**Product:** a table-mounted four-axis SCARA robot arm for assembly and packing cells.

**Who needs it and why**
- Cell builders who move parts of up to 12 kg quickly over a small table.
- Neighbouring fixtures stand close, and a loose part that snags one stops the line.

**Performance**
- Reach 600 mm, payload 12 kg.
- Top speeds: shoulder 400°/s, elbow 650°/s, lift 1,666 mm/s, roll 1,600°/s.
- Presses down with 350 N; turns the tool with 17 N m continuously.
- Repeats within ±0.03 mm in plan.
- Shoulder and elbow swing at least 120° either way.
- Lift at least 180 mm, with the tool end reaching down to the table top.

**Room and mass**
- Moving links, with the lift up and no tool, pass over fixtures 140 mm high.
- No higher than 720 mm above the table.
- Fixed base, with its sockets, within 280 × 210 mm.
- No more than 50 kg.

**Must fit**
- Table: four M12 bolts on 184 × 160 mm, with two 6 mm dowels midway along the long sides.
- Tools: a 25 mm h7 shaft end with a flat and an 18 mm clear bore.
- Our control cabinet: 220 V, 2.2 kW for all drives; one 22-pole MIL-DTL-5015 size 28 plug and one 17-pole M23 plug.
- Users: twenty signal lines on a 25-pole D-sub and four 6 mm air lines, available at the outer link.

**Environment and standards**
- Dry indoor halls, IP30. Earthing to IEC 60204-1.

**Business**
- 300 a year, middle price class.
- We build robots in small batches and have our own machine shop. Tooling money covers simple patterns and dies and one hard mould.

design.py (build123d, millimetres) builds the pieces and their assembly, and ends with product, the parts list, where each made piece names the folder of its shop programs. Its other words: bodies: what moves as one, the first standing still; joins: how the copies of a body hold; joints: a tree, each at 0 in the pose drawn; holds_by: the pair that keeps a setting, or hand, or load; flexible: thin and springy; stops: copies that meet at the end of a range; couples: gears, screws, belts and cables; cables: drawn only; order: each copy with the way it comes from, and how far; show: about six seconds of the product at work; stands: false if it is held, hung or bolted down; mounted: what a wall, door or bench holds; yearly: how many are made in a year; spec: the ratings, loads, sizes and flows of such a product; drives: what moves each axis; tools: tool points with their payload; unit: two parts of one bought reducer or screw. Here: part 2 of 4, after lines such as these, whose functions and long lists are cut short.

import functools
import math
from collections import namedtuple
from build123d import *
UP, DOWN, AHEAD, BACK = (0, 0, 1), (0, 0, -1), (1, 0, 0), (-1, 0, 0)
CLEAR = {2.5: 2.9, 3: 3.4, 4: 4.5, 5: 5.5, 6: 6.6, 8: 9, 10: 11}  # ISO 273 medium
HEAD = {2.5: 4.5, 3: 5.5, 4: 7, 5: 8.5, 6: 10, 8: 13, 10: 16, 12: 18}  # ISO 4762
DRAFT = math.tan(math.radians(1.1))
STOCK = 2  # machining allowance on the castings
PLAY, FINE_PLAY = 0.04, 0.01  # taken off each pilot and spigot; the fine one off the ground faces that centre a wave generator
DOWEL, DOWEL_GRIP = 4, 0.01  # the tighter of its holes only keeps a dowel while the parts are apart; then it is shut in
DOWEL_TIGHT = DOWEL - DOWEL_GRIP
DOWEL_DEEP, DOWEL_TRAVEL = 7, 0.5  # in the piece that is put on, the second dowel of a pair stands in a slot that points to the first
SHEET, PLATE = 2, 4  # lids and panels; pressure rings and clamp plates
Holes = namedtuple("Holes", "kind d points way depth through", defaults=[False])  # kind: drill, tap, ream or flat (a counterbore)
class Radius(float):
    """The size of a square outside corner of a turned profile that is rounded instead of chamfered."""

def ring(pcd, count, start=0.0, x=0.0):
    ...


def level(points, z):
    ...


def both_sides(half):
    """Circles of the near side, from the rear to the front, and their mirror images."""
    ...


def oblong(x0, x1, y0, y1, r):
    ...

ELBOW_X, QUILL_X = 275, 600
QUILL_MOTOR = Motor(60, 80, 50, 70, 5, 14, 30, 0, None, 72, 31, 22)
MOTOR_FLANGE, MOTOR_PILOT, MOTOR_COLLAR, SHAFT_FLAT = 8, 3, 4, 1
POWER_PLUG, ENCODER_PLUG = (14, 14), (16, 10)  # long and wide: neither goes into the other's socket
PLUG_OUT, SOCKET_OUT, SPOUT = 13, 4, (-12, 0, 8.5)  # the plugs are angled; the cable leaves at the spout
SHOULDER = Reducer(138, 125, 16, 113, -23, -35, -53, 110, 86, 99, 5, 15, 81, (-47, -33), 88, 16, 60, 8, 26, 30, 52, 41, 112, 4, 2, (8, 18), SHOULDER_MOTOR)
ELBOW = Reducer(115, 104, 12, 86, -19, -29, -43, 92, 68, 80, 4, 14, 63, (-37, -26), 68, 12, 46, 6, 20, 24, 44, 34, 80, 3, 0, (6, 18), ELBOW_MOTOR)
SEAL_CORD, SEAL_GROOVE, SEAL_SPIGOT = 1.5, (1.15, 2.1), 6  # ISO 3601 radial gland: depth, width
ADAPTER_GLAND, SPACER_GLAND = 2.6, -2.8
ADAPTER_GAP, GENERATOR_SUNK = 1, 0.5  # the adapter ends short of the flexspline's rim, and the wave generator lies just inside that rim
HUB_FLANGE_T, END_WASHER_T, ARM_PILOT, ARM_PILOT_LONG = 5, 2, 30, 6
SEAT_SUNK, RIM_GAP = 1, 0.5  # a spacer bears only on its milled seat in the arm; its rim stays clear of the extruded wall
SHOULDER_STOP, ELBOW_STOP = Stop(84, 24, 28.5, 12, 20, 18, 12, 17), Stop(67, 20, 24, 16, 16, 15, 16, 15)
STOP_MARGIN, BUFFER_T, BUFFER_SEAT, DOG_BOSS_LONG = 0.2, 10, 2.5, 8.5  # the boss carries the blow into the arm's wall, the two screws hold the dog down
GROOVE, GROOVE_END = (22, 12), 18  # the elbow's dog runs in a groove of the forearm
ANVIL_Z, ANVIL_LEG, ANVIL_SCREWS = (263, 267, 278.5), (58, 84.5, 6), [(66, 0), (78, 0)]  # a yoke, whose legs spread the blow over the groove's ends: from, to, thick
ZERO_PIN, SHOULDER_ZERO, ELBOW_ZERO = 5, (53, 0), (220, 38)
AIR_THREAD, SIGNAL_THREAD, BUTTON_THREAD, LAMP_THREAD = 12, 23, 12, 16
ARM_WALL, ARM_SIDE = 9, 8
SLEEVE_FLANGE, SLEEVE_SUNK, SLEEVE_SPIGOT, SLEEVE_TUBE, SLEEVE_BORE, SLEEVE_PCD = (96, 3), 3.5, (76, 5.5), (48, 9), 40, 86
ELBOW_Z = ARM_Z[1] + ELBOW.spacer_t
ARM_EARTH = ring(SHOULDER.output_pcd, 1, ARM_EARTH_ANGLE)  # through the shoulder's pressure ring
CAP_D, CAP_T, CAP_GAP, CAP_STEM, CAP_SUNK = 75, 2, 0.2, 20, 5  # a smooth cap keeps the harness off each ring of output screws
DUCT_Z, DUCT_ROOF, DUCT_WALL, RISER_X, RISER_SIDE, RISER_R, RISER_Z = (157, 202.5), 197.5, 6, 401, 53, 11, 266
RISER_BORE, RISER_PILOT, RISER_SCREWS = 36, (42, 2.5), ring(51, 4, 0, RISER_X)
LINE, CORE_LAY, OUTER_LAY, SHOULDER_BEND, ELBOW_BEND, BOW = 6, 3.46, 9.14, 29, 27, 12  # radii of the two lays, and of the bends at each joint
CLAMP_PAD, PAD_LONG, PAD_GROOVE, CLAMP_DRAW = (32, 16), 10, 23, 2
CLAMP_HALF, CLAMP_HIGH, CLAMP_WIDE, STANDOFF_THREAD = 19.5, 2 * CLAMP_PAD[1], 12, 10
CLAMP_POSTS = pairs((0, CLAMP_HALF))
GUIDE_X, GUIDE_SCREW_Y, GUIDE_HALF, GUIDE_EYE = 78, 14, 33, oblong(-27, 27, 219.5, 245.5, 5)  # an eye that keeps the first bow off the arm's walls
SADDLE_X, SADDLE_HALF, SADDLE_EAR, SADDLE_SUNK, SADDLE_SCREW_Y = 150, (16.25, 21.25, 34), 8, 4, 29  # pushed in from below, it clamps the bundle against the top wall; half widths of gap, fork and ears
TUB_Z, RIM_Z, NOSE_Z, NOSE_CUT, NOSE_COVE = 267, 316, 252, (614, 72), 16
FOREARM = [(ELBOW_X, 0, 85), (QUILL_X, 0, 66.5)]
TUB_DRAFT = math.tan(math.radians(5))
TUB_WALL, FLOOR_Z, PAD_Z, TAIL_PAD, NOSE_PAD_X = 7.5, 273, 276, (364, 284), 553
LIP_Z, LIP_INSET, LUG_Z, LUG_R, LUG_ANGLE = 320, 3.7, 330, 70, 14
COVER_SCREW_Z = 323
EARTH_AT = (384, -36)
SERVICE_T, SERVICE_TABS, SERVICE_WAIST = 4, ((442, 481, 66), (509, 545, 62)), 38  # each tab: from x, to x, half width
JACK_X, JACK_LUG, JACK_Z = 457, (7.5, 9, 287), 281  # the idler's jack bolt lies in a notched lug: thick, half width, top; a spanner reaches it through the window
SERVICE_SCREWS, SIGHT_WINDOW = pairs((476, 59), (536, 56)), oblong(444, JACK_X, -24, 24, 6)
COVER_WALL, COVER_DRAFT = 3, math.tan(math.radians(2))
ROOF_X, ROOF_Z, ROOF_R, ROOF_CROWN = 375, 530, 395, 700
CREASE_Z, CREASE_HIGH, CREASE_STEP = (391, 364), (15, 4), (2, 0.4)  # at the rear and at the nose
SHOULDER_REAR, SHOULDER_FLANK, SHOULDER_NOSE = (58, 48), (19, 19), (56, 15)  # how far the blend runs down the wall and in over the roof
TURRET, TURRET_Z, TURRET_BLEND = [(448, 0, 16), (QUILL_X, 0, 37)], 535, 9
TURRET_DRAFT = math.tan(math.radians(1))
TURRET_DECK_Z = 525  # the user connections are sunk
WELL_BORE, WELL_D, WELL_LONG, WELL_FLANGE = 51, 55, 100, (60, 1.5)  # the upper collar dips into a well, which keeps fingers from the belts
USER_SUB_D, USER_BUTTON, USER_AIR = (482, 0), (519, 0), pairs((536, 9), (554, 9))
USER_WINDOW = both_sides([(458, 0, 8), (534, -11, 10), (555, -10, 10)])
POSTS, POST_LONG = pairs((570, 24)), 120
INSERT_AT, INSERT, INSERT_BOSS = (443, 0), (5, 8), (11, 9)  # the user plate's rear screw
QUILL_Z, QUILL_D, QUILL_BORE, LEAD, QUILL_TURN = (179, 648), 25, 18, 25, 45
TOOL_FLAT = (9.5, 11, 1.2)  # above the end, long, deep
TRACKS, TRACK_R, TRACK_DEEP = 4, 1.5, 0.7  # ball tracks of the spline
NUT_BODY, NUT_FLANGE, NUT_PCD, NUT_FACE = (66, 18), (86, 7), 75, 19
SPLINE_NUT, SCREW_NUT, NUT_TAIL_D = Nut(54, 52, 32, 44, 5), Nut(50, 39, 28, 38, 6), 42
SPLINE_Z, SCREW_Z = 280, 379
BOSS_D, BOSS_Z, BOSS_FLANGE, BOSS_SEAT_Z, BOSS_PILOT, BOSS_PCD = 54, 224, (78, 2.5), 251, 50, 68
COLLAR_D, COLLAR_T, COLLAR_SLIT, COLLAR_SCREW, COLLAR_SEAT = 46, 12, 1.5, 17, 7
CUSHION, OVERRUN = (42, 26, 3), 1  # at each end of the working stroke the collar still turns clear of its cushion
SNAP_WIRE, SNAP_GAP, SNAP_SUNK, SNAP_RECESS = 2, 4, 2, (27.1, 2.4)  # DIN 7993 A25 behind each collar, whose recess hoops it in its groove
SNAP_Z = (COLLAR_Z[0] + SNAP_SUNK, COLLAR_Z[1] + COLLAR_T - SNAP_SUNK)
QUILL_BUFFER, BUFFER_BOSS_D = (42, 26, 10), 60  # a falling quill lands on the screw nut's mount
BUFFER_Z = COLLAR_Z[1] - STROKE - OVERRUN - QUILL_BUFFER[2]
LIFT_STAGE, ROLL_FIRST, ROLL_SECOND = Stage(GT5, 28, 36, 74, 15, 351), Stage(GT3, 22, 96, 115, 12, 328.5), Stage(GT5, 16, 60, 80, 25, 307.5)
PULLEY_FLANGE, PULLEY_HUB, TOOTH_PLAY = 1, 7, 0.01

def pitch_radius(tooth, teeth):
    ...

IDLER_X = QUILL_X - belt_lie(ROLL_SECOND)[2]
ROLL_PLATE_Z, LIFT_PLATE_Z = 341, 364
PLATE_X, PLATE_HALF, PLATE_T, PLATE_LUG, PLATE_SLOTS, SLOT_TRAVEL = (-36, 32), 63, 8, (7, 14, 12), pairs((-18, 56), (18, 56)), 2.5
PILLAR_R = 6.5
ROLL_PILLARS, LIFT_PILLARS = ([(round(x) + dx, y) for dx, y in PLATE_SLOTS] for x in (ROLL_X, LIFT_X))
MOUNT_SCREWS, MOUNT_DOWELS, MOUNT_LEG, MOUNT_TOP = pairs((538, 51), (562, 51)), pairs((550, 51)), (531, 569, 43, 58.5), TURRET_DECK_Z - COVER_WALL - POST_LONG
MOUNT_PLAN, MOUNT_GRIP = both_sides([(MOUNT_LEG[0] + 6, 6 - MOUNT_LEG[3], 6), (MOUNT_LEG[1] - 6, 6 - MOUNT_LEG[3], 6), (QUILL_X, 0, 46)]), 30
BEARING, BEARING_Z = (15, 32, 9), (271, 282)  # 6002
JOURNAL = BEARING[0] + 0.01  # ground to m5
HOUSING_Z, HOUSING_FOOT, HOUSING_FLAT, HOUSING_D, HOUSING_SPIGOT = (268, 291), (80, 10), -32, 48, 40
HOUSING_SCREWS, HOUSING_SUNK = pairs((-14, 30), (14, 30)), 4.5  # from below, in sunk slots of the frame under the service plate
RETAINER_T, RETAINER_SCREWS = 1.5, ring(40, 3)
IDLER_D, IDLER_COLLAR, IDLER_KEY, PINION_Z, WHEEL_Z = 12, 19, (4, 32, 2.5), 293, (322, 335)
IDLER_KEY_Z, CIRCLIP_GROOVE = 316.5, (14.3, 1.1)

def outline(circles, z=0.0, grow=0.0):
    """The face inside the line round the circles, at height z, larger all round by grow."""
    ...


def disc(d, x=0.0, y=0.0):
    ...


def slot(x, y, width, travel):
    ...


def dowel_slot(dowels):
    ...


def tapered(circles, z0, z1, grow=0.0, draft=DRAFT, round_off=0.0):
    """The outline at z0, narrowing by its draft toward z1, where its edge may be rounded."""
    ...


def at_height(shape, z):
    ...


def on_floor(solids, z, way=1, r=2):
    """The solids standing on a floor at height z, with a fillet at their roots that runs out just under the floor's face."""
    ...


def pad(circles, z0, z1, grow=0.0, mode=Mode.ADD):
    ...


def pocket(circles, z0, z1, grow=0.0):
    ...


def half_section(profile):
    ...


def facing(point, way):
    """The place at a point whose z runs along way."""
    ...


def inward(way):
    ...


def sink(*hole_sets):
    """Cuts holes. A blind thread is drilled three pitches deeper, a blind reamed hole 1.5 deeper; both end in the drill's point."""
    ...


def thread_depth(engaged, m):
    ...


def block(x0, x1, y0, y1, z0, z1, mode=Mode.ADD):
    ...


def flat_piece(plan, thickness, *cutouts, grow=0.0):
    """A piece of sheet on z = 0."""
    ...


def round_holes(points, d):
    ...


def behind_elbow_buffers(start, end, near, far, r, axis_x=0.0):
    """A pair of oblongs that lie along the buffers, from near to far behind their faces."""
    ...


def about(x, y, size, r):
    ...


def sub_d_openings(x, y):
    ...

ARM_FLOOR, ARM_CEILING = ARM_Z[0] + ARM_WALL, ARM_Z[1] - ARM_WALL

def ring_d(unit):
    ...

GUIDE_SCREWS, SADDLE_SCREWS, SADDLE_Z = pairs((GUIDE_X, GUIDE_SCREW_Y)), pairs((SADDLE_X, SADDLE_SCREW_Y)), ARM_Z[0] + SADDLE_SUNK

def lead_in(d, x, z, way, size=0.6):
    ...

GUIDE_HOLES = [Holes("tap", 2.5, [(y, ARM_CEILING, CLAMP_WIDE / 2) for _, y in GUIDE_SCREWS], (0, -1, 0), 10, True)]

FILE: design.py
SADDLE_FOOT_Z = SADDLE_Z - CLAMP_DRAW - SADDLE_EAR
SADDLE_HOLES = [Holes("drill", CLEAR[3], [(y, SADDLE_FOOT_Z, CLAMP_WIDE / 2) for _, y in SADDLE_SCREWS], (0, 1, 0), SADDLE_EAR, True)]


def make_cable_guide(drilled=True):
    with BuildPart() as guide:
        pad(oblong(-GUIDE_HALF, GUIDE_HALF, ARM_FLOOR + 0.5, ARM_CEILING, 3), 0, CLAMP_WIDE)
        pocket(GUIDE_EYE, 0, CLAMP_WIDE)
        if drilled:
            sink(*GUIDE_HOLES)
    return guide.part


def make_cable_saddle(drilled=True):
    (gap, fork, ears), tip = SADDLE_HALF, ARM_CEILING - CLAMP_DRAW - 1
    with BuildPart() as saddle:
        pad(oblong(-ears, ears, SADDLE_FOOT_Z, SADDLE_FOOT_Z + SADDLE_EAR, 1), 0, CLAMP_WIDE)
        pad(oblong(-fork, fork, SADDLE_FOOT_Z, tip, 1), 0, CLAMP_WIDE)
        pocket(oblong(-gap, gap, ARM_CEILING - CLAMP_HIGH, tip + 5, 1), 0, CLAMP_WIDE)
        chamfer([e for e in saddle.edges().filter_by(Axis.Z) if abs(abs(e.center().X) - gap) < 0.01 and abs(e.center().Y - tip) < 0.01], 3)  # the prongs gather the bundle
        if drilled:
            sink(*SADDLE_HOLES)
    return saddle.part


SLEEVE_PROFILE = [(SLEEVE_BORE / 2, -SLEEVE_SPIGOT[1], Radius(8)), (SLEEVE_SPIGOT[0] / 2 - 0.1, -SLEEVE_SPIGOT[1], 0.8), (SLEEVE_SPIGOT[0] / 2 - 0.1, 0), (SLEEVE_FLANGE[0] / 2, 0), (SLEEVE_FLANGE[0] / 2, SLEEVE_FLANGE[1], 0.4),
                  (SLEEVE_TUBE[0] / 2, SLEEVE_FLANGE[1]), (SLEEVE_TUBE[0] / 2, SLEEVE_FLANGE[1] + SLEEVE_TUBE[1], 0.8), (SLEEVE_BORE / 2, SLEEVE_FLANGE[1] + SLEEVE_TUBE[1], Radius(2))]
SLEEVE_HOLES = [Holes("drill", CLEAR[3], level(ring(SLEEVE_PCD, 4, 45), SLEEVE_FLANGE[1]), DOWN, SLEEVE_FLANGE[1], True)]


def turned_piece(profile, *hole_sets):
    with BuildPart() as piece:
        revolve(half_section(profile), Axis.Z)
        if hole_sets:
            sink(*hole_sets)
    return piece.part


def make_cable_sleeve():
    return turned_piece(SLEEVE_PROFILE, *SLEEVE_HOLES)


# The cap stands on the pilot of a reducer's spacer; at both joints the screws' heads end equally high above that.
CAP_HIGH = ARM_WALL - SEAT_SUNK - ARM_PILOT_LONG - SHOULDER.ring_sunk + PLATE + SHOULDER.output_screw + CAP_GAP + CAP_T
CAP_PROFILE = [(0, 0), (CAP_STEM / 2, 0, 0.5), (CAP_STEM / 2, CAP_HIGH - CAP_T), (CAP_D / 2, CAP_HIGH - CAP_T), (CAP_D / 2, CAP_HIGH, Radius(1.5)), (0, CAP_HIGH)]
CAP_HOLES = [Holes("drill", CLEAR[4], [(0, 0, CAP_HIGH)], DOWN, CAP_HIGH, True), Holes("flat", 8, [(0, 0, CAP_HIGH)], DOWN, CAP_SUNK)]


def make_chafe_cap():
    return turned_piece(CAP_PROFILE, *CAP_HOLES)


# ======== Joint drives: what the maker turns for each reducer ========

def motor_face(unit):
    return unit.long - unit.adapter


def gland(r, z):
    """The points of an O-ring groove about height z in a spigot of radius r, from below."""
    deep, wide = SEAL_GROOVE
    return [(r, z - wide / 2), (r - deep, z - wide / 2), (r - deep, z + wide / 2), (r, z + wide / 2)]


def adapter_profile(unit):
    low, top, rim, spigot, bore, pilot = motor_face(unit), unit.long + SEAL_SPIGOT - ADAPTER_GAP, unit.spigot / 2 - 1, (unit.seal - FINE_PLAY) / 2, unit.hub_flange / 2 + 1.5, unit.motor.pilot / 2
    deep, wide = SEAL_GROOVE  # a second O-ring lies round the motor's pilot
    return [(pilot, low + deep, 0.2), (pilot + wide, low + deep), (pilot + wide, low, 0.2), (rim, low, 0.5), (rim, unit.long, 0.5), (spigot, unit.long), *gland(spigot, unit.long + ADAPTER_GLAND), (spigot, top, 0.3), (bore, top, 0.5), (bore, low + MOTOR_PILOT + 1), (pilot, low + MOTOR_PILOT + 1)]


def adapter_holes(unit):
    motor = unit.motor
    return [Holes("drill", CLEAR[unit.adapter_screw], level(ring(unit.adapter_pcd, 8, 22.5), motor_face(unit)), UP, unit.adapter, True), Holes("tap", motor.screw, level(ring(motor.pcd, 4, 45), motor_face(unit)), UP, thread_depth(7.8, motor.screw))]


def make_adapter(unit):
    return turned_piece(adapter_profile(unit), *adapter_holes(unit))


def hub_ends(unit):
    return motor_face(unit) + MOTOR_COLLAR, motor_face(unit) + unit.motor.shaft_long + 0.5


def generator_face(unit):
    return unit.teeth[0] + GENERATOR_SUNK


def hub_profile(unit):
    (low, top), face, r, bore = hub_ends(unit), generator_face(unit), (unit.hub - FINE_PLAY) / 2, unit.motor.shaft / 2
    return [(bore, low, 0.5), (r, low, 0.5), (r, face - HUB_FLANGE_T), (unit.hub_flange / 2, face - HUB_FLANGE_T, 0.4), (unit.hub_flange / 2, face, 0.4), (r, face), (r, top, 0.5), (bore, top, 0.3)]


def hub_holes(unit):
    return [Holes("drill", CLEAR[4], level(ring(unit.hub_pcd, 4, 45), generator_face(unit)), DOWN, HUB_FLANGE_T, True)]


def keyway_reach(shaft, key):
    """DIN 6885: from the axis to the floor of the hub's keyway."""
    return shaft / 2 + key[0] - key[2] + 0.3


def make_hub(unit):
    with BuildPart() as hub:
        revolve(half_section(hub_profile(unit)), Axis.Z)
        block(0, keyway_reach(unit.motor.shaft, unit.motor.key), -unit.motor.key[0] / 2, unit.motor.key[0] / 2, *hub_ends(unit), Mode.SUBTRACT)
        sink(*hub_holes(unit))
    return hub.part


def spacer_profile(unit):
    """Between the reducer's output and the arm: it centres the one on the other and plugs the grease room."""
    plug, pilot, rim, land = (unit.bore - PLAY) / 2, (ARM_PILOT - PLAY) / 2, unit.spacer / 2, unit.output / 2
    step, seat = unit.spacer_t - RIM_GAP, unit.spacer_t + SEAT_SUNK
    return [(0, -SEAL_SPIGOT), (plug, -SEAL_SPIGOT, 0.8), *gland(plug, SPACER_GLAND), (plug, 0), (rim, 0, 0.5), (rim, step, 0.5), (land, step), (land, seat, 0.3), (pilot, seat), (pilot, seat + ARM_PILOT_LONG, 0.6), (0, seat + ARM_PILOT_LONG)]


def spacer_holes(unit):
    seat = unit.spacer_t + SEAT_SUNK
    return [Holes("drill", CLEAR[unit.output_screw], level(ring(unit.output_pcd, 8, 22.5), seat), DOWN, seat, True),
            Holes("tap", 4, [(0, 0, seat + ARM_PILOT_LONG)], DOWN, thread_depth(6.8, 4))]


def spacer_slot(unit):  # plug and pilot centre the spacer, so the dowel passes it in a slot that points to the axis
    return slot(-unit.output_pcd / 2, 0, unit.dowel[0], DOWEL_TRAVEL)


def make_spacer(unit):
    with BuildPart() as spacer:
        revolve(half_section(spacer_profile(unit)), Axis.Z)
        sink(*spacer_holes(unit))
        pocket(spacer_slot(unit), 0, unit.spacer_t + SEAT_SUNK)
    return spacer.part


def dowel_z(unit):
    """The dowel reaches from the reducer's output through spacer and arm to just under the pressure ring."""
    return unit.spacer_t + ARM_WALL - unit.ring_sunk - 1 - unit.dowel[1]


def make_pressure_ring(unit):
    """Inside the arm, it spreads the load of the output screws' heads over the aluminium."""
    return flat_piece(disc(ring_d(unit)), PLATE, disc(2 * unit.output_pcd - ring_d(unit)), *round_holes(ring(unit.output_pcd, 8, 22.5), CLEAR[unit.output_screw]), *round_holes(ARM_EARTH * (unit is SHOULDER), CLEAR[4]))


# ======== Forearm frame: A356, sand cast ========

ANVIL_SEAT = about(ELBOW_X + ELBOW_STOP.r + 5, 0, (31, 36), 5.5)
IDLER_OPENING = slot(round(IDLER_X), 0, HOUSING_SPIGOT + 1, SLOT_TRAVEL + 0.5)
IDLER_PAD, RISER_PAD = disc(HOUSING_FOOT[0] + 6, round(IDLER_X)), [(*EARTH_AT, 8), (RISER_X, 0, 32)]
IDLER_SEAT = both_sides([(round(IDLER_X) - 15, -23, 20), *IDLER_PAD])
IDLER_SLOTS, JACK_NOTCH = [(round(IDLER_X) + x, y) for x, y in HOUSING_SCREWS], slot(JACK_X + JACK_LUG[0] / 2, 0, CLEAR[4], 6)
UPSTANDS = [(disc(2 * PILLAR_R, x, y), ROLL_PLATE_Z) for x, y in ROLL_PILLARS] + [(disc(2 * PILLAR_R, x, y), LIFT_PLATE_Z) for x, y in LIFT_PILLARS[:2]] + [
    ([(x, y, PILLAR_R + 0.5), (*front, PILLAR_R + 1.5)], LIFT_PLATE_Z) for (x, y), front in zip(LIFT_PILLARS[2:], MOUNT_SCREWS[2:])]


def tub(z0, z1, inset=0.0, round_off=0.0):
    return tapered(FOREARM, z0, z1, (z0 - RIM_Z) * TUB_DRAFT - inset, TUB_DRAFT, round_off)


@functools.cache
def frame_skin():
    with BuildPart() as frame:
        add(tub(LIP_Z, NOSE_Z, round_off=3.5))
        x, r = NOSE_CUT  # behind the nose the underside is raised, with a round lip and a cove
        lip, root = Vector(r - NOSE_COVE / 2, 0, NOSE_Z - 0.2), Vector(r + NOSE_COVE, 0, TUB_Z)
        cove = Wire([Edge.make_tangent_arc(lip, AHEAD, (lip + root) / 2), Edge.make_tangent_arc(root, BACK, (lip + root) / 2),
                     *Wire.make_polygon([root, (500, 0, TUB_Z), (500, 0, NOSE_Z - 1), (lip.X, 0, NOSE_Z - 1), lip], close=False).edges()])
        add(Pos(x, 0) * Solid.revolve(Face(cove), 360, Axis.Z), mode=Mode.SUBTRACT)
        add(tapered(disc(BOSS_FLANGE[0] + 6, QUILL_X), NOSE_Z + 1, BOSS_SEAT_Z - 1.5))
        add(tapered(disc(66, RISER_X), TUB_Z + 1, RISER_Z - 1.5))
        add(tapered(ANVIL_SEAT, TUB_Z + 1, TUB_Z - STOCK, -0.5))
    return frame.part


@functools.cache
def frame_casting():
    with BuildPart() as frame:
        add(frame_skin())
        with BuildPart(mode=Mode.SUBTRACT):  # the inside
            add(tub(LIP_Z + 1, FLOOR_Z, TUB_WALL, 4))
            pads = [tapered(oblong(180, TAIL_PAD[0], -100, 100, 3), FLOOR_Z - 1, TAIL_PAD[1], round_off=2),
                    tapered(oblong(NOSE_PAD_X, 680, -100, 100, 3), FLOOR_Z - 1, SPLINE_Z + STOCK, round_off=2),
                    tapered(IDLER_PAD, FLOOR_Z - 1, PAD_Z + 1.5), tapered(RISER_PAD, FLOOR_Z - 1, PAD_Z + 1.5)]
            add(on_floor(pads, FLOOR_Z), mode=Mode.SUBTRACT)
            standing = [tapered(disc(ELBOW.flange + 3, ELBOW_X), FLOOR_Z - 1, ELBOW_Z - ELBOW.seat + STOCK)]
            for plan, _ in UPSTANDS:  # webs tie the pillars to the walls; their roots are drawn without fillets
                (x0, y, _), (x1, _, _) = plan[0], plan[-1]
                standing.append(tapered(oblong(x0 - 4.5, x1 + 4.5, *sorted((y - math.copysign(2, y), math.copysign(95, y))), 2), FLOOR_Z - 1, LIP_Z + 2, 0.9))
            add(standing, mode=Mode.SUBTRACT)
        add([tapered(plan, FLOOR_Z - 1, top + STOCK, (top - FLOOR_Z) * DRAFT) for plan, top in UPSTANDS])
        add(tapered(oblong(JACK_X - STOCK, JACK_X + JACK_LUG[0], -JACK_LUG[1], JACK_LUG[1], 3), FLOOR_Z - 1, JACK_LUG[2], 0.3))
        lug = tub(LIP_Z - 0.5, FLOOR_Z, 2).fuse(tapered(FOREARM, LIP_Z - 1, LUG_Z, -1.8))  # the cover's two screws hold here
        add(lug & tapered(oblong(170, ELBOW_X - LUG_R, -30, 30, 3), FLOOR_Z + 2, LUG_Z + 1, 1))
        add(tapered(disc(ELBOW.body - 2 * STOCK, ELBOW_X), 290, TUB_Z - 1), mode=Mode.SUBTRACT)
        add(tapered(disc(NUT_BODY[0] - 2 * STOCK, QUILL_X), 290, SPLINE_Z - NUT_BODY[1]), mode=Mode.SUBTRACT)
        add(tapered(disc(BOSS_PILOT - 2 * STOCK, QUILL_X), 270, NOSE_Z - 4), mode=Mode.SUBTRACT)
    return frame.part


COVER_SCREW_WAYS = [(-math.cos(math.radians(LUG_ANGLE)), side * math.sin(math.radians(LUG_ANGLE)), 0) for side in (-1, 1)]


def on_tail(way, r):
    return (ELBOW_X + r * way[0], r * way[1], COVER_SCREW_Z)


ANVIL_POCKETS = behind_elbow_buffers(ANVIL_LEG[0] - 1.5, ANVIL_LEG[1] + 1.5, 0, BUFFER_T + ANVIL_LEG[2], 2.5, ELBOW_X)
ANVIL_BOLTS, ANVIL_HEAD_Z = [(ELBOW_X + x, y) for x, y in ANVIL_SCREWS], TAIL_PAD[1] - 1
FRAME_OVER = [Holes("flat", 8, level(ANVIL_BOLTS, TAIL_PAD[1]), DOWN, TAIL_PAD[1] - ANVIL_HEAD_Z), Holes("tap", 5, level(ring(ELBOW.pcd, ELBOW.screws, 15, ELBOW_X), ELBOW_Z - ELBOW.seat), DOWN, thread_depth(10, 5)),
              Holes("tap", 5, level(ring(NUT_PCD, 6, 0, QUILL_X), SPLINE_Z), DOWN, thread_depth(9, 5)),
              Holes("tap", 5, level(ROLL_PILLARS, ROLL_PLATE_Z) + level(LIFT_PILLARS, LIFT_PLATE_Z), DOWN, thread_depth(11, 5)),
              Holes("tap", 6, level(MOUNT_SCREWS, LIFT_PLATE_Z), DOWN, thread_depth(10, 6)), Holes("ream", DOWEL_TIGHT, level(MOUNT_DOWELS, LIFT_PLATE_Z), DOWN, DOWEL_DEEP)]
FRAME_UNDER = [Holes("drill", CLEAR[4], level(RISER_SCREWS, RISER_Z), UP, PAD_Z - RISER_Z, True), Holes("tap", 4, [(*EARTH_AT, TUB_Z)], UP, PAD_Z - TUB_Z, True),
               Holes("tap", 3, level(SERVICE_SCREWS, TUB_Z), UP, thread_depth(6, 3)), Holes("tap", 3, level(ring(BOSS_PCD, 4, 45, QUILL_X), BOSS_SEAT_Z), UP, thread_depth(5.5, 3)),
               Holes("drill", CLEAR[4], level(ANVIL_BOLTS, ANVIL_Z[1]), UP, TAIL_PAD[1] - ANVIL_Z[1], True), Holes("ream", ZERO_PIN, [(*ELBOW_ZERO, TUB_Z + GROOVE[1])], UP, TAIL_PAD[1] - TUB_Z - GROOVE[1], True)]
FRAME_LUG = [Holes("tap", 4, [on_tail(way, FOREARM[0][2] - LIP_INSET + 0.1)], inward(way), 13, True) for way in COVER_SCREW_WAYS]


def stop_groove():
    centre = Edge.make_three_point_arc(*[(ELBOW_X + ELBOW_STOP.r * math.cos(a), ELBOW_STOP.r * math.sin(a), TUB_Z - 1) for a in map(math.radians, (GROOVE_END, 180, -GROOVE_END))])
    return Face(Wire([centre]).offset_2d(GROOVE[0] / 2))


def make_forearm_frame():
    with BuildPart() as frame:
        add(frame_casting())
        extrude(outline(FOREARM, RIM_Z, 5) - outline(FOREARM, RIM_Z, -LIP_INSET), amount=LUG_Z + 1 - RIM_Z, dir=UP, mode=Mode.SUBTRACT)  # rebate for the cover
        for plan, top in UPSTANDS:
            pocket(plan, top, top + 5, 1)
        seat = ELBOW_Z - ELBOW.seat
        pocket(disc(ELBOW.flange + 5, ELBOW_X), seat, seat + 5)
        pocket(disc(ELBOW.body, ELBOW_X), seat, TUB_Z - 1)  # H7
        lead_in(ELBOW.body, ELBOW_X, seat, DOWN)
        pocket(disc(NUT_FLANGE[0] + 2, QUILL_X), SPLINE_Z, SPLINE_Z + 5)
        pocket(disc(NUT_BODY[0], QUILL_X), SPLINE_Z, SPLINE_Z - NUT_BODY[1] - 2)  # H7
        lead_in(NUT_BODY[0], QUILL_X, SPLINE_Z, DOWN)
        pocket(disc(BOSS_PILOT, QUILL_X), SPLINE_Z, NOSE_Z - 5)
        for plan in (IDLER_SEAT, RISER_PAD):
            pocket(plan, PAD_Z, PAD_Z + 5, 0.5)
        for plan in (IDLER_OPENING, SIGHT_WINDOW, disc(RISER_PILOT[0], RISER_X)):
            pocket(plan, JACK_LUG[2] + 1, RISER_Z - 2)
        for x, y in IDLER_SLOTS:
            pocket(slot(x, y, CLEAR[5], SLOT_TRAVEL), TUB_Z, PAD_Z)
            pocket(slot(x, y, 11, SLOT_TRAVEL), TUB_Z, TUB_Z + HOUSING_SUNK)
        pocket(JACK_NOTCH, JACK_Z - CLEAR[4] / 2, JACK_LUG[2] + 1)
        pocket(disc(70, RISER_X), RISER_Z, RISER_Z - 5)
        pocket(disc(BOSS_FLANGE[0] + 10, QUILL_X), BOSS_SEAT_Z, BOSS_SEAT_Z - 5)
        lead_in(RISER_PILOT[0], RISER_X, RISER_Z, UP)
        lead_in(BOSS_PILOT, QUILL_X, BOSS_SEAT_Z, UP)
        extrude(stop_groove(), amount=GROOVE[1] + 1, dir=UP, mode=Mode.SUBTRACT)
        for plan in ANVIL_POCKETS:
            pocket(plan, TUB_Z - 1, TUB_Z + GROOVE[1])
        pocket(ANVIL_SEAT, TUB_Z - 5, TUB_Z)
        sink(*FRAME_OVER, *FRAME_UNDER, *FRAME_LUG)
    return frame.part


def make_service_plate():
    with BuildPart() as plate:
        for x0, x1, half in SERVICE_TABS:
            pad(oblong(x0, x1, -half, half, 3), 0, SERVICE_T)
        block(SERVICE_TABS[0][1] - 5, SERVICE_TABS[1][0] + 5, -SERVICE_WAIST, SERVICE_WAIST, 0, SERVICE_T)
        fillet([e for e in plate.edges().filter_by(Axis.Z) if abs(abs(e.center().Y) - SERVICE_WAIST) < 0.01], 4)
        pocket(disc(2 * (NOSE_CUT[1] + NOSE_COVE) + 1, NOSE_CUT[0]), 0, SERVICE_T)
        sink(Holes("drill", CLEAR[3], level(SERVICE_SCREWS, 0), UP, SERVICE_T, True))
    return plate.part


# ======== Cover: ABS, injection moulded ========

def roof(x, y):
    return ROOF_Z - ROOF_R + math.sqrt(ROOF_R ** 2 - (x - ROOF_X) ** 2) - y * y / (2 * ROOF_CROWN)


def round_plan(plan, share):
    """Point and outward normal at a share of the way along the near side of a two-circle plan, from its tail to its nose."""
    (x0, _, r0), (x1, _, r1) = plan
    lean = math.asin((r0 - r1) / (x1 - x0))
    tail, flank, nose = r0 * (math.pi / 2 + lean), (x1 - x0) * math.cos(lean), r1 * (math.pi / 2 - lean)
    s = share * (tail + flank + nose)
    along = min(max(s - tail, 0), flank) / flank
    angle = math.pi + min(s, tail) / r0 + max(s - tail - flank, 0) / r1
    normal = Vector(math.cos(angle), math.sin(angle))
    return Vector(x0 + (x1 - x0) * along, 0) + normal * (r0 + (r1 - r0) * along), normal


def cover_rib(share, wall):
    """One line up the cover, wall inside its skin, as runs of points: skirt, crease, wall, shoulder, roof, turret foot, turret."""
    ease = lambda t: (t := min(max(t, 0), 1)) ** 2 * (3 - 2 * t)
    mix = lambda a, b, t: a + (b - a) * t
    up = Vector(0, 0, 1)

    def top(p):
        slope = (roof(p.X + 0.5, p.Y) - roof(p.X - 0.5, p.Y), roof(p.X, p.Y + 0.5) - roof(p.X, p.Y - 0.5))
        return Vector(p.X, p.Y, roof(p.X, p.Y) - wall * math.hypot(1, *slope))

    def corner(side):
        z = ROOF_Z
        for _ in range(5):
            z = top(side(z)).Z
        return z

    def blend(a, way_a, b, way_b, reach_a, reach_b):
        p, q = a + way_a.normalized() * reach_a * 0.56, b - way_b.normalized() * reach_b * 0.56
        return [a * (1 - t) ** 3 + p * 3 * t * (1 - t) ** 2 + q * 3 * t * t * (1 - t) + b * t ** 3 for t in (k / 6 for k in range(7))]

    rim, out = round_plan(FOREARM, share)
    ahead = max(rim.X - ELBOW_X, 0) / (QUILL_X + FOREARM[1][2] - ELBOW_X)
    side = lambda z, step=mix(*CREASE_STEP, ahead ** 2): rim - out * (wall + step + (z - RIM_Z) * COVER_DRAFT) + up * z
    crease = mix(*CREASE_Z, ahead ** 1.8)
    low, high = side(crease, 0), side(crease + mix(*CREASE_HIGH, ahead ** 2))
    rear, nose = ease((0.3 - share) / 0.26), ease((share - 0.72) / 0.22)
    down, across = (f + (r - f) * rear + (n - f) * nose - wall * (1 - nose) for r, f, n in zip(SHOULDER_REAR, SHOULDER_FLANK, SHOULDER_NOSE))
    edge = side(corner(side))
    start, end = side(max(edge.Z - down, high.Z + 4)), top(edge - out * across)
    shoulder = blend(start, edge - start, end, top(end - out) - end, edge.Z - start.Z, (end - edge).length)

    lip, away = round_plan(TURRET, share - 0.17 * math.sin(math.pi * share))
    turret = lambda z: lip + away * ((TURRET_Z - z) * TURRET_DRAFT - wall) + up * z
    root = turret(corner(turret))
    rise = TURRET_BLEND * math.tanh((TURRET_Z - root.Z - wall) * 0.7 / TURRET_BLEND) + wall / 2
    foot = top(root + away * rise * (1 - 0.45 * nose))
    cove = blend(foot, foot - top(foot + away), turret(root.Z + rise), root - turret(root.Z - 1), (root - foot).length, rise)
    return [[side(RIM_Z - wall, 0), low], [low, high], [high, start], shoulder, [top(mix(end, foot, k / 6)) for k in range(7)], cove, [cove[-1], turret(TURRET_Z + wall)]]


@functools.cache
def cover_body(wall=0):
    """The cover's skin as a solid, or the room inside its wall."""
    ribs, faces, ends = [cover_rib(k / 32, wall) for k in range(33)], [], []
    for band in range(len(ribs[0])):
        rings = []
        for level in range(len(ribs[0][band])):
            near = [rib[band][level] for rib in ribs]
            points = near + [Vector(p.X, -p.Y, p.Z) for p in near[-2:0:-1]]
            rings.append(Wire([Edge.make_spline(points, periodic=True, parameters=list(range(len(points) + 1)))]))
        faces += Shell.make_loft(rings, ruled=len(rings) == 2).faces()
        ends += [rings[0], rings[-1]]
    return Solid(Shell(faces + [Face(ends[0]), Face(ends[-1])])).fix()


def turret_deck():
    boss = tapered(disc(INSERT_BOSS[0], *INSERT_AT), TURRET_DECK_Z, TURRET_DECK_Z - INSERT_BOSS[1], 0, TURRET_DRAFT)
    return tapered(TURRET, TURRET_Z + 6, TURRET_DECK_Z - COVER_WALL, -0.2, TURRET_DRAFT).fuse(boss)


def turret_recess():
    """The sunk top of the turret, with its openings."""
    with BuildPart() as recess:
        add(tapered(TURRET, TURRET_Z + 1, TURRET_DECK_Z, -COVER_WALL, TURRET_DRAFT))
        add(tapered(disc(WELL_FLANGE[0], QUILL_X), TURRET_DECK_Z + 1, TURRET_DECK_Z - WELL_FLANGE[1], 0.3, TURRET_DRAFT))
        for plan in (USER_WINDOW, disc(WELL_D + 0.2, QUILL_X), *round_holes(POSTS, CLEAR[4])):
            add(tapered(plan, TURRET_DECK_Z + 1, TURRET_DECK_Z - COVER_WALL, 0.1, TURRET_DRAFT))
        pad(disc(INSERT[0], *INSERT_AT), TURRET_DECK_Z + 1, TURRET_DECK_Z - INSERT_BOSS[1])
    return recess.part


COVER_HOLES = [Holes("drill", CLEAR[4], [on_tail(way, FOREARM[0][2] + 0.5)], inward(way), COVER_WALL + 2, True) for way in COVER_SCREW_WAYS]


def make_cover():
    with BuildPart() as cover:
        add(cover_body())
        add(cover_body(COVER_WALL).cut(turret_deck()), mode=Mode.SUBTRACT)
        add(turret_recess(), mode=Mode.SUBTRACT)
        sink(*COVER_HOLES)
    return cover.part


WELL_PROFILE = [(WELL_BORE / 2, -WELL_LONG, 0.4), (WELL_D / 2, -WELL_LONG, 0.8), (WELL_D / 2, -WELL_FLANGE[1]), (WELL_FLANGE[0] / 2, -WELL_FLANGE[1]), (WELL_FLANGE[0] / 2, 0), (WELL_BORE / 2, 0, 0.4)]


def make_collar_well():
    return turned_piece(WELL_PROFILE)


def make_user_plate():
    return flat_piece(TURRET, SHEET, disc(WELL_BORE, QUILL_X), disc(BUTTON_THREAD + 0.3, *USER_BUTTON), *sub_d_openings(*USER_SUB_D),
                      *round_holes(USER_AIR, AIR_THREAD + 0.3), *round_holes(POSTS + [INSERT_AT], CLEAR[4]), grow=-COVER_WALL - 0.6)


# ======== Quill drives ========

MOUNT_UNDER = [Holes("tap", 5, level(ring(NUT_PCD, 6, 0, QUILL_X), SCREW_Z), UP, thread_depth(9, 5)), Holes("ream", DOWEL, level(MOUNT_DOWELS[:1], LIFT_PLATE_Z), UP, DOWEL_DEEP),
               Holes("drill", CLEAR[6], level(MOUNT_SCREWS, LIFT_PLATE_Z), UP, MOUNT_TOP - LIFT_PLATE_Z, True)]
MOUNT_OVER = [Holes("flat", 11, level(MOUNT_SCREWS, MOUNT_TOP), DOWN, MOUNT_TOP - LIFT_PLATE_Z - MOUNT_GRIP), Holes("tap", 4, level(POSTS, MOUNT_TOP), DOWN, thread_depth(8, 4))]
MOUNT_LEGS = [oblong(*MOUNT_LEG[:2], *sorted((side * MOUNT_LEG[2], side * MOUNT_LEG[3])), 6) for side in (-1, 1)]
MOUNT_BORES = [(NUT_BODY[0], SCREW_Z + NUT_BODY[1] + 1), (NUT_TAIL_D + 2, SCREW_Z + SCREW_NUT.tail + 1), (QUILL_D + 2, BUFFER_Z)]  # the first is H7


def make_screw_nut_mount():
    with BuildPart() as mount:
        pad(MOUNT_PLAN, SCREW_Z, MOUNT_TOP)
        for leg in MOUNT_LEGS:
            pad(leg, LIFT_PLATE_Z, SCREW_Z)
        pad(disc(BUFFER_BOSS_D, QUILL_X), MOUNT_TOP, BUFFER_Z)
        for d, top in MOUNT_BORES:
            pocket(disc(d, QUILL_X), SCREW_Z, top)
        lead_in(NUT_BODY[0], QUILL_X, SCREW_Z, UP)
        pocket(dowel_slot(MOUNT_DOWELS), LIFT_PLATE_Z, LIFT_PLATE_Z + DOWEL_DEEP)
        sink(*MOUNT_UNDER, *MOUNT_OVER)
    return mount.part


PLATE_PLAN = oblong(*PLATE_X, -PLATE_HALF, PLATE_HALF, 3)
PLATE_LUGS = [oblong(PLATE_X[0], PLATE_X[0] + PLATE_LUG[0], *sorted((side * (PLATE_HALF - PLATE_LUG[1]), side * PLATE_HALF)), 3) for side in (-1, 1)]
PLATE_HOLES = [Holes("tap", QUILL_MOTOR.screw, level(ring(QUILL_MOTOR.pcd, 4, 45), PLATE_T), DOWN, PLATE_T, True)]
TENSION_HOLES = [Holes("tap", 4, [(PLATE_X[0], y, -PLATE_LUG[2] / 2) for _, y in PLATE_SLOTS[:2]], AHEAD, PLATE_LUG[0], True)]

CLAMP_HOLES = [Holes("tap", 3, [(PLATE_X[0], y, PLATE_T / 2) for _, y in CLAMP_POSTS], AHEAD, thread_depth(6, 3))]  # the roll motor's plate carries the harness's clamp


def make_motor_plate():  # the screws in its two lugs push on the pillars and tighten the belt
    with BuildPart() as plate:
        pad(PLATE_PLAN, 0, PLATE_T)
        for lug in PLATE_LUGS:
            pad(lug, 0, -PLATE_LUG[2])
        pocket(disc(QUILL_MOTOR.pilot), 0, PLATE_T)  # H7
        lead_in(QUILL_MOTOR.pilot, 0, PLATE_T, DOWN)
        for x, y in PLATE_SLOTS:
            pocket(slot(x, y, CLEAR[5], SLOT_TRAVEL), 0, PLATE_T)
        sink(*PLATE_HOLES, *TENSION_HOLES, *CLAMP_HOLES)
    return plate.part


HOUSING_PROFILE = [(BEARING[1] / 2 - 2.5, HOUSING_Z[0], 0.4), (HOUSING_SPIGOT / 2, HOUSING_Z[0], 0.8), (HOUSING_SPIGOT / 2, PAD_Z), (HOUSING_FOOT[0] / 2, PAD_Z, 0.4), (HOUSING_FOOT[0] / 2, PAD_Z + HOUSING_FOOT[1], 0.4),
                   (HOUSING_D / 2, PAD_Z + HOUSING_FOOT[1]), (HOUSING_D / 2, HOUSING_Z[1], 0.4), (BEARING[1] / 2, HOUSING_Z[1], 0.5), (BEARING[1] / 2, BEARING_Z[0]), (BEARING[1] / 2 - 2.5, BEARING_Z[0])]
HOUSING_HOLES = [Holes("tap", 3, level(RETAINER_SCREWS, HOUSING_Z[1]), DOWN, thread_depth(6.5, 3)), Holes("tap", 5, level(HOUSING_SCREWS, PAD_Z + HOUSING_FOOT[1]), DOWN, HOUSING_FOOT[1], True)]
JACK_HOLES = [Holes("tap", 4, [(HOUSING_FLAT, 0, JACK_Z)], AHEAD, thread_depth(10.2, 4))]


def make_idler_housing():  # the jack bolt draws it back and so tightens the second roll belt
    with BuildPart() as housing:
        revolve(half_section(HOUSING_PROFILE), Axis.Z)
        block(-HOUSING_FOOT[0], HOUSING_FLAT, -HOUSING_FOOT[0], HOUSING_FOOT[0], *HOUSING_Z, Mode.SUBTRACT)
        sink(*HOUSING_HOLES, *JACK_HOLES)
    return housing.part


def make_bearing_retainer():
    return flat_piece(disc(HOUSING_D), RETAINER_T, disc(BEARING[1] - 5), *round_holes(RETAINER_SCREWS, CLEAR[3]))


IDLER_TOP = WHEEL_Z[1] - 0.5
IDLER_PROFILE = [(0, HOUSING_Z[0]), (JOURNAL / 2, HOUSING_Z[0], 0.5), (JOURNAL / 2, BEARING_Z[0] - CIRCLIP_GROOVE[1]), (CIRCLIP_GROOVE[0] / 2, BEARING_Z[0] - CIRCLIP_GROOVE[1]), (CIRCLIP_GROOVE[0] / 2, BEARING_Z[0]), (JOURNAL / 2, BEARING_Z[0]),
                 (JOURNAL / 2, HOUSING_Z[1]), (IDLER_COLLAR / 2, HOUSING_Z[1], 0.3), (IDLER_COLLAR / 2, PINION_Z, 0.3), (IDLER_D / 2 - 0.01, PINION_Z), (IDLER_D / 2 - 0.01, IDLER_TOP, 0.5), (0, IDLER_TOP)]
IDLER_HOLES = [Holes("tap", 5, [(0, 0, IDLER_TOP)], DOWN, thread_depth(7.5, 5))]


def key_seat(shaft, key, z):
    """DIN 6885 A: the seat of a key on the +x side of a shaft, about height z."""
    wide, long, deep = key
    return Plane((shaft / 2 - deep, 0, z), x_dir=UP, z_dir=AHEAD) * outline(slot(0, 0, wide, (long - wide) / 2))


def make_idler_shaft():
    with BuildPart() as shaft:
        revolve(half_section(IDLER_PROFILE), Axis.Z)
        extrude(key_seat(IDLER_D, IDLER_KEY, IDLER_KEY_Z), amount=IDLER_KEY[0], dir=AHEAD, mode=Mode.SUBTRACT)
        sink(*IDLER_HOLES)
    return shaft.part


BEARING_GAP = BEARING_Z[1] - BEARING_Z[0] - BEARING[2]  # both spacers come from one sheet, so they are equally thick


def make_inner_spacer():
    return make_tube(BEARING[0] + 5, BEARING[0] + 0.3, BEARING_GAP)


def make_outer_spacer():
    return make_tube(BEARING[1] - 0.3, BEARING[1] - 5, BEARING_GAP)


def rim_radius(tooth, teeth):
    return pitch_radius(tooth, teeth) - tooth.land


def groove(tooth, x, y, out, bent):
    """The circles of one groove and the tips beside it, under a point of the pitch line whose normal has the angle out, where that line has the radius bent."""
    tips = tooth.land + tooth.tip
    tips += (tooth.mouth / 2) ** 2 / (2 * (bent - tips))
    circles = [(tips, -tooth.mouth / 2, tooth.tip), (tooth.land + tooth.deep - tooth.groove, 0, -tooth.groove), (tips, tooth.mouth / 2, tooth.tip)]
    return [(x - under * math.cos(out) - along * math.sin(out), y - under * math.sin(out) + along * math.cos(out), r) for under, along, r in circles]


def toothed(tooth, teeth):
    """The circles of a pulley's outline; one groove lies on +x."""
    r = pitch_radius(tooth, teeth)
    return [circle for x, y in ring(2 * r, teeth) for circle in groove(tooth, x, y, math.atan2(y, x), r)]


# The three large pulleys are cut from pulley bar, which is sold with its teeth hobbed. The two nut pulleys stand on z = 0, the face of their nut.
SPLINE_PULLEY_Z, SCREW_PULLEY_Z = (-5, 22), (0, 18)
SPLINE_RIM, SCREW_RIM, WHEEL_RIM = (pitch_radius(stage.tooth, stage.large) for stage in (ROLL_SECOND, LIFT_STAGE, ROLL_FIRST))
SPLINE_PULLEY_PROFILE = [(SPLINE_NUT.boss / 2, 0, 0.5), (SPLINE_NUT.d / 2 + 1, 0), (SPLINE_NUT.d / 2 + 1, SPLINE_PULLEY_Z[0], 0.5), (SPLINE_RIM, SPLINE_PULLEY_Z[0]),
                         (SPLINE_RIM, SPLINE_PULLEY_Z[1]), (SPLINE_NUT.boss / 2, SPLINE_PULLEY_Z[1], 0.5)]
SCREW_PULLEY_PROFILE = [(SCREW_NUT.boss / 2, 0, 0.5), (SCREW_RIM, 0), (SCREW_RIM, SCREW_PULLEY_Z[1]), (SCREW_NUT.boss / 2, SCREW_PULLEY_Z[1], 0.5)]
WHEEL_PROFILE = [(IDLER_D / 2, WHEEL_Z[0], 0.5), (WHEEL_RIM, WHEEL_Z[0]), (WHEEL_RIM, WHEEL_Z[1]), (IDLER_D / 2, WHEEL_Z[1], 0.3)]
SPLINE_PULLEY_HOLES, SCREW_PULLEY_HOLES = ([Holes("drill", CLEAR[nut.screw], level(ring(nut.pcd, 6), top), DOWN, top, True)] for nut, top in ((SPLINE_NUT, SPLINE_PULLEY_Z[1]), (SCREW_NUT, SCREW_PULLEY_Z[1])))
WHEEL_HOLES = [Holes("drill", d, level(ring(56, 3, start), WHEEL_Z[1]), DOWN, WHEEL_Z[1] - WHEEL_Z[0], True) for d, start in ((CLEAR[6], 0), (24, 60))]  # for a puller, and to lighten it


def large_pulley(stage, ends, profile, *hole_sets):
    with BuildPart() as pulley:
        pad(toothed(stage.tooth, stage.large), *ends)
        revolve(half_section(profile), Axis.Z, mode=Mode.INTERSECT)
        sink(*hole_sets)
    return pulley.part


def make_spline_pulley():
    return large_pulley(ROLL_SECOND, SPLINE_PULLEY_Z, SPLINE_PULLEY_PROFILE, *SPLINE_PULLEY_HOLES)


def make_screw_pulley():
    return large_pulley(LIFT_STAGE, SCREW_PULLEY_Z, SCREW_PULLEY_PROFILE, *SCREW_PULLEY_HOLES)


def make_idler_wheel():
    with BuildPart() as wheel:
        add(large_pulley(ROLL_FIRST, WHEEL_Z, WHEEL_PROFILE, *WHEEL_HOLES))
        block(0, keyway_reach(IDLER_D, IDLER_KEY), -IDLER_KEY[0] / 2, IDLER_KEY[0] / 2, *WHEEL_Z, Mode.SUBTRACT)
    return wheel.part


BOSS_PROFILE = [(QUILL_D / 2 + 1, BOSS_Z, 0.4), (BOSS_D / 2, BOSS_Z, 1.5), (BOSS_D / 2, BOSS_SEAT_Z - BOSS_FLANGE[1]), (BOSS_FLANGE[0] / 2, BOSS_SEAT_Z - BOSS_FLANGE[1], 0.4), (BOSS_FLANGE[0] / 2, BOSS_SEAT_Z),
                ((BOSS_PILOT - PLAY) / 2, BOSS_SEAT_Z), ((BOSS_PILOT - PLAY) / 2, BOSS_SEAT_Z + 5, 0.6), (NUT_TAIL_D / 2 + 1, BOSS_SEAT_Z + 5, 0.6), (NUT_TAIL_D / 2 + 1, BOSS_Z + 3), (QUILL_D / 2 + 1, BOSS_Z + 3)]
BOSS_HOLES = [Holes("drill", CLEAR[3], level(ring(BOSS_PCD, 4, 45), BOSS_SEAT_Z), DOWN, BOSS_FLANGE[1], True)]


def make_nose_boss():
    return turned_piece(BOSS_PROFILE, *BOSS_HOLES)


RECESS_R, RECESS_CONE = SNAP_RECESS[0] / 2, SNAP_RECESS[1] + (SNAP_RECESS[0] - QUILL_D) / 2  # a recess in each face, so that one collar serves both ends
COLLAR_PROFILE = [(RECESS_R, 0, 0.3), (COLLAR_D / 2, 0, 0.8), (COLLAR_D / 2, COLLAR_T, 0.8), (RECESS_R, COLLAR_T, 0.3),
                  (RECESS_R, COLLAR_T - SNAP_RECESS[1]), (QUILL_D / 2, COLLAR_T - RECESS_CONE), (QUILL_D / 2, RECESS_CONE), (RECESS_R, SNAP_RECESS[1])]
COLLAR_HOLES = [Holes("flat", 10, [(COLLAR_SCREW, -COLLAR_D / 2, COLLAR_T / 2)], (0, 1, 0), COLLAR_D / 2 - COLLAR_SEAT), Holes("flat", CLEAR[5], [(COLLAR_SCREW, -COLLAR_SEAT, COLLAR_T / 2)], (0, 1, 0), COLLAR_SEAT),
                Holes("tap", 5, [(COLLAR_SCREW, 0, COLLAR_T / 2)], (0, 1, 0), 18, True)]


def make_collar():
    with BuildPart() as collar:
        revolve(half_section(COLLAR_PROFILE), Axis.Z)
        sink(*COLLAR_HOLES)
        block(0, COLLAR_D, -COLLAR_SLIT / 2, COLLAR_SLIT / 2, 0, COLLAR_T, Mode.SUBTRACT)
    return collar.part


def make_cushion():
    return flat_piece(disc(CUSHION[0]), CUSHION[2], disc(CUSHION[1]))


# ======== Bought units, to their outside sizes ========

def race(r, z, size):
    """The track of a bearing's rollers, as a ridge about height z on radius r, from below."""
    return [(r, z - size), (r + size, z), (r, z + size)]


def make_circular_spline(unit):  # its fine teeth are drawn as a smooth face
    teeth, room = unit.cup / 2 + 0.15, unit.cup / 2 + 1.5
    return turned_piece([(unit.seal / 2, unit.long, 0.8), ((unit.spigot - PLAY) / 2, unit.long, 0.8), ((unit.spigot - PLAY) / 2, unit.back), (unit.flange / 2, unit.back, 0.5), (unit.flange / 2, unit.seat, 0.5),
                         (room, unit.seat), (room, unit.teeth[1]), (teeth, unit.teeth[1]), (teeth, unit.teeth[0]), (unit.seal / 2, unit.teeth[0])],
                        Holes("drill", CLEAR[5], level(ring(unit.pcd, unit.screws, 15 * (unit is ELBOW)), unit.seat), DOWN, unit.seat - unit.back, True), Holes("tap", unit.adapter_screw, level(ring(unit.adapter_pcd, 8, 22.5), unit.long), UP, 11.5))


def make_outer_ring(unit):
    r, bore = (unit.body - PLAY) / 2, unit.output / 2 + 0.05
    return turned_piece([(bore, unit.seat), (r, unit.seat), (r, -1, 0.8), (bore, -1), *race(bore, -unit.output_t / 2 - 0.5, unit.output_t / 3)[::-1]])


def make_inner_ring(unit):
    r = unit.output / 2
    return turned_piece([(unit.bore / 2, -unit.output_t), (r, -unit.output_t), *race(r, -unit.output_t / 2 - 0.5, unit.output_t / 3), (r, 0, 0.4), (unit.bore / 2, 0, 0.8)],
                        Holes("flat", unit.output_screw, level(ring(unit.output_pcd, 8, 22.5), 0), DOWN, unit.output_t - 1.5), Holes("flat", unit.dowel[0], [(-unit.output_pcd / 2, 0, 0)], DOWN, 1 - dowel_z(unit)))


def make_flexspline(unit):  # the unit comes with its boss screwed to the inner ring; those screws are left out
    r, floor, boss = unit.cup / 2, -unit.output_t, unit.bore
    return turned_piece([(unit.bore / 2, floor), (boss, floor), (boss, floor - 1), (r - 0.5, floor - 1, 2), (r - 0.5, unit.teeth[1] + 1), (r, unit.teeth[1]), (r, unit.teeth[0]),
                         (r - 1.4, unit.teeth[0]), (r - 1.4, floor - 2, 1.6), (boss, floor - 2), (boss, floor - 5), (unit.bore / 2, floor - 5)])


def make_wave_generator(unit):
    r, (low, high) = unit.cup / 2 - 1.45, unit.teeth
    ball = 0.07 * unit.cup
    with BuildPart() as generator:
        revolve(half_section([(unit.hub / 2, low, 0.5), (r, low), (r, high), (r - 1.5, high), (r - 1.5, high - ball), (r - 0.7 - ball, high - ball), (r - 0.7 - ball, high), (unit.hub / 2, high)]), Axis.Z)
        with Locations((0, 0, high - 0.8 * ball)), PolarLocations(r - 1.1 - ball / 2, 23):
            Sphere(ball / 2)
        sink(Holes("flat", 4, level(ring(unit.hub_pcd, 4, 45), low), UP, 9))
    return generator.part


def motor_long(motor):
    return motor.stator + motor.brake + motor.encoder


def sockets(motor):
    """Power and encoder sockets on the motor's +x face."""
    return [Pos(motor.frame / 2, 0, -45) * Rot(0, 90, 0), Pos(motor.frame / 2, 0, motor.encoder / 2 - motor_long(motor)) * Rot(0, 90, 0)]


def motor_body(motor, z0, z1):
    """A length of the square body, its corners fluted for the screws."""
    block(-motor.frame / 2, motor.frame / 2, -motor.frame / 2, motor.frame / 2, z0, z1)
    pad(disc(motor.corner), z0, z1, mode=Mode.INTERSECT)
    for x, y in ring(motor.pcd + 8, 4, 45):
        pocket(disc(HEAD[motor.screw] + 10, x, y), z0, min(z1, -MOTOR_FLANGE))


def plug_nose(size, grow):
    """A plug's nose has two cut corners, so that it goes in one way only."""
    x, y = (side / 2 - 2 + grow for side in size)
    return Face(Wire.make_polygon(level([(-x, -y), (x - 2, -y), (x, 2 - y), (x, y - 2), (x - 2, y), (-x, y)], 0.5 - grow)))


def socket(place, size):
    long, wide = size
    add(place * Solid.make_box(long, wide, SOCKET_OUT + 1, Plane((-long / 2, -wide / 2, -1))))
    add(place * Solid.extrude(plug_nose(size, 0.05), (0, 0, SOCKET_OUT)), mode=Mode.SUBTRACT)
    add([place * Solid.make_box(7, 0.6, 1.8, Plane((-3.5, y, 0.3))) for y in (-wide / 2, wide / 2 - 0.6)], mode=Mode.SUBTRACT)  # notches for the plug's latches


def make_plug(size):
    with BuildPart() as plug:
        extrude(plug_nose(size, 0), amount=SOCKET_OUT, dir=UP)
        pad(about(0, 0, size, 2), SOCKET_OUT, PLUG_OUT)
        add(Solid.make_cylinder(LINE / 2 + 1, 7, Plane(SPOUT, z_dir=AHEAD)))
        latch = [(0.3, 0.5), (-0.5, 1.6), (-0.5, 2), (0.3, 2), (0.3, PLUG_OUT - 2), (-1, PLUG_OUT - 2), (-1, PLUG_OUT), (1.2, PLUG_OUT), (1.2, 0.5)]
        for side in (-1, 1):
            extrude(Face(Wire.make_polygon([(-3, side * (size[1] / 2 + out), z) for out, z in latch])), amount=6, dir=AHEAD)
    return plug.part


def rotor_profile(motor, gap=0.0):
    """Tail, rear journal, magnet drum and front journal; with a gap, the room for them."""
    tail, journal, drum = 4 + gap, motor.shaft / 2 + 2.5 + gap, 0.26 * motor.frame + 10 * gap
    return [(0, 8 - motor_long(motor) - 10 * gap), (tail, 8 - motor_long(motor) - 10 * gap), (tail, -motor.stator), (journal, -motor.stator), (journal, 12 - motor.stator - gap), (drum, 12 - motor.stator - gap), (drum, gap - 16), (journal, gap - 16), (journal, MOTOR_COLLAR)]


def rotor_room(motor):
    revolve(half_section(rotor_profile(motor, 0.04) + [(0, MOTOR_COLLAR)]), Axis.Z, mode=Mode.SUBTRACT)


def make_stator(motor):
    with BuildPart() as stator:
        motor_body(motor, -motor.stator, 0)
        revolve(half_section([(0, 0), ((motor.pilot - FINE_PLAY) / 2, 0), ((motor.pilot - FINE_PLAY) / 2, MOTOR_PILOT, 0.5), (0, MOTOR_PILOT)]), Axis.Z)
        rotor_room(motor)
        socket(sockets(motor)[0], POWER_PLUG)
        sink(Holes("drill", CLEAR[motor.screw], level(ring(motor.pcd, 4, 45), 0), DOWN, MOTOR_FLANGE, True))
    return stator.part


def make_motor_brake(motor):
    with BuildPart() as brake:
        motor_body(motor, -motor.stator - motor.brake, -motor.stator - 0.02)
        rotor_room(motor)
    return brake.part


def make_encoder(motor):
    with BuildPart() as encoder:
        motor_body(motor, -motor_long(motor), motor.encoder - motor_long(motor) - 0.02)
        chamfer(at_height(encoder.part, -motor_long(motor)), 1.5)
        rotor_room(motor)
        socket(sockets(motor)[1], ENCODER_PLUG)
    return encoder.part


def motor_key_z(motor):
    return motor.shaft_long - 2.5 - motor.key[1] / 2


def make_rotor(motor):
    r = (motor.shaft - FINE_PLAY) / 2
    with BuildPart() as rotor:
        revolve(half_section(rotor_profile(motor) + [(r, MOTOR_COLLAR), (r, motor.shaft_long, 0.5), (0, motor.shaft_long)]), Axis.Z)
        if motor.key:
            extrude(key_seat(motor.shaft, motor.key, motor_key_z(motor)), amount=motor.key[0], dir=AHEAD, mode=Mode.SUBTRACT)
            sink(Holes("flat", motor.end_screw, [(0, 0, motor.shaft_long)], DOWN, 12))
        else:
            block(motor.shaft / 2 - SHAFT_FLAT, motor.shaft, -r, r, MOTOR_COLLAR + 0.5, motor.shaft_long, Mode.SUBTRACT)
    return rotor.part


def make_key(key):  # DIN 6885 A
    return flat_piece(slot(0, 0, key[0], (key[1] - key[0]) / 2), key[0])


def make_o_ring(bore):
    """As it lies in its groove, in a spigot for that bore."""
    with BuildPart() as seal:
        Torus((bore - PLAY) / 2 - SEAL_GROOVE[0] + SEAL_CORD / 2, SEAL_CORD / 2)
    return seal.part


def make_motor_seal(motor):
    """As it lies round the motor's pilot, against the floor of its gland."""
    with BuildPart() as seal:
        with Locations((0, 0, SEAL_GROOVE[0] - SEAL_CORD / 2)):
            Torus((motor.pilot + SEAL_CORD) / 2, SEAL_CORD / 2)
    return seal.part


def ball_tracks(z0, z1, grow=0.0):
    return [Solid.make_cylinder(TRACK_R + grow, z1 - z0, Plane((x, y, z0))) for x, y in ring(QUILL_D + 2 * (TRACK_R - TRACK_DEEP), TRACKS, 45)]


def make_quill():  # the helical track isn't drawn
    long, (flat_z, flat_long, flat_deep) = QUILL_Z[1] - QUILL_Z[0], TOOL_FLAT
    with BuildPart() as quill:
        revolve(half_section([(QUILL_BORE / 2, 0, 0.5), (QUILL_D / 2 - 0.01, 0, 0.6), (QUILL_D / 2 - 0.01, long, 0.6), (QUILL_BORE / 2, long, 0.5)]), Axis.Z)  # the tool's seat is 25 h7
        add(ball_tracks(0, long), mode=Mode.SUBTRACT)
        block(-QUILL_D, QUILL_D, -QUILL_D, flat_deep - QUILL_D / 2, flat_z, flat_z + flat_long, Mode.SUBTRACT)
        with Locations(*[(0, 0, z - QUILL_Z[0]) for z in SNAP_Z]):  # grooves for the snap rings
            Torus(QUILL_D / 2 + 0.1, SNAP_WIRE / 2 + 0.1, mode=Mode.SUBTRACT)
    return quill.part


def make_snap_ring():  # DIN 7993 A25
    gap = math.degrees(2 * math.asin(SNAP_GAP / QUILL_D))
    with BuildPart() as snap:
        Torus(QUILL_D / 2, SNAP_WIRE / 2, major_angle=360 - gap, rotation=(0, 0, gap / 2), align=None)
    return snap.part


def nut_races(r):
    return race(r, -12, 2) + race(r, 1, 2)


def make_nut_ring(nut):
    bore, r = nut.d / 2 + 0.05, (NUT_BODY[0] - PLAY) / 2
    return turned_piece([(bore, -NUT_BODY[1]), (r, -NUT_BODY[1], 0.8), (r, 0), (NUT_FLANGE[0] / 2, 0, 0.4), (NUT_FLANGE[0] / 2, NUT_FLANGE[1], 0.4), (bore, NUT_FLANGE[1]), *nut_races(bore)[::-1]],
                        Holes("drill", CLEAR[5], level(ring(NUT_PCD, 6), 0), UP, NUT_FLANGE[1], True))


def make_nut(nut):
    bore, r, boss = QUILL_D / 2 + 0.03, nut.d / 2, (nut.boss - PLAY) / 2
    with BuildPart() as body:
        revolve(half_section([(bore, -nut.tail, 0.5), (NUT_TAIL_D / 2, -nut.tail, 0.8), (NUT_TAIL_D / 2, -NUT_BODY[1]), (r, -NUT_BODY[1]), *nut_races(r), (r, NUT_FACE, 0.5), (boss, NUT_FACE), (boss, NUT_FACE + 2.5, 0.4), (bore, NUT_FACE + 2.5, 0.4)]), Axis.Z)
        if nut is SPLINE_NUT:  # its rows of balls
            add(ball_tracks(4 - nut.tail, NUT_FACE - 4, -0.04))
        sink(Holes("flat", nut.screw, level(ring(nut.pcd, 6), NUT_FACE), DOWN, 12))
    return body.part


def pulley_face(stage):
    return stage.wide + 2


def set_screw_places(stage):
    """On a motor pulley's hub: one bears on the shaft's flat, one on its round."""
    z = pulley_face(stage) / 2 + PULLEY_FLANGE + PULLEY_HUB / 2
    return [facing((QUILL_MOTOR.shaft / 2 - SHAFT_FLAT + 5, 0, z), AHEAD), facing((0, (QUILL_MOTOR.shaft - FINE_PLAY) / 2 + 5, z), (0, 1, 0))]


def hub_radius(stage):
    return min(rim_radius(stage.tooth, stage.small) + 2, 16)


def make_small_pulley(stage):
    """Flanged, with the middle of its teeth on z = 0: on a motor with a hub and set screws, on the idler shaft with a keyway."""
    rim, half, keyed = rim_radius(stage.tooth, stage.small), pulley_face(stage) / 2, stage is ROLL_SECOND
    top = half + PULLEY_FLANGE + PULLEY_HUB
    with BuildPart() as pulley:
        pad(toothed(stage.tooth, stage.small), -half, half)
        pad(disc(2 * rim + 4.4), -half - PULLEY_FLANGE, -half)
        pad(disc(2 * rim + 4.4), half, half + PULLEY_FLANGE)
        if keyed:
            block(0, keyway_reach(IDLER_D, IDLER_KEY), -IDLER_KEY[0] / 2, IDLER_KEY[0] / 2, -top, top, Mode.SUBTRACT)
        else:
            pad(disc(2 * hub_radius(stage)), half + PULLEY_FLANGE, top)
            sink(*[Holes("flat", 4, [(0, 0, top - PULLEY_HUB / 2)], way, 20) for way in (AHEAD, (0, 1, 0))])
        pocket(disc(IDLER_D if keyed else QUILL_MOTOR.shaft), -top, top)
    return pulley.part
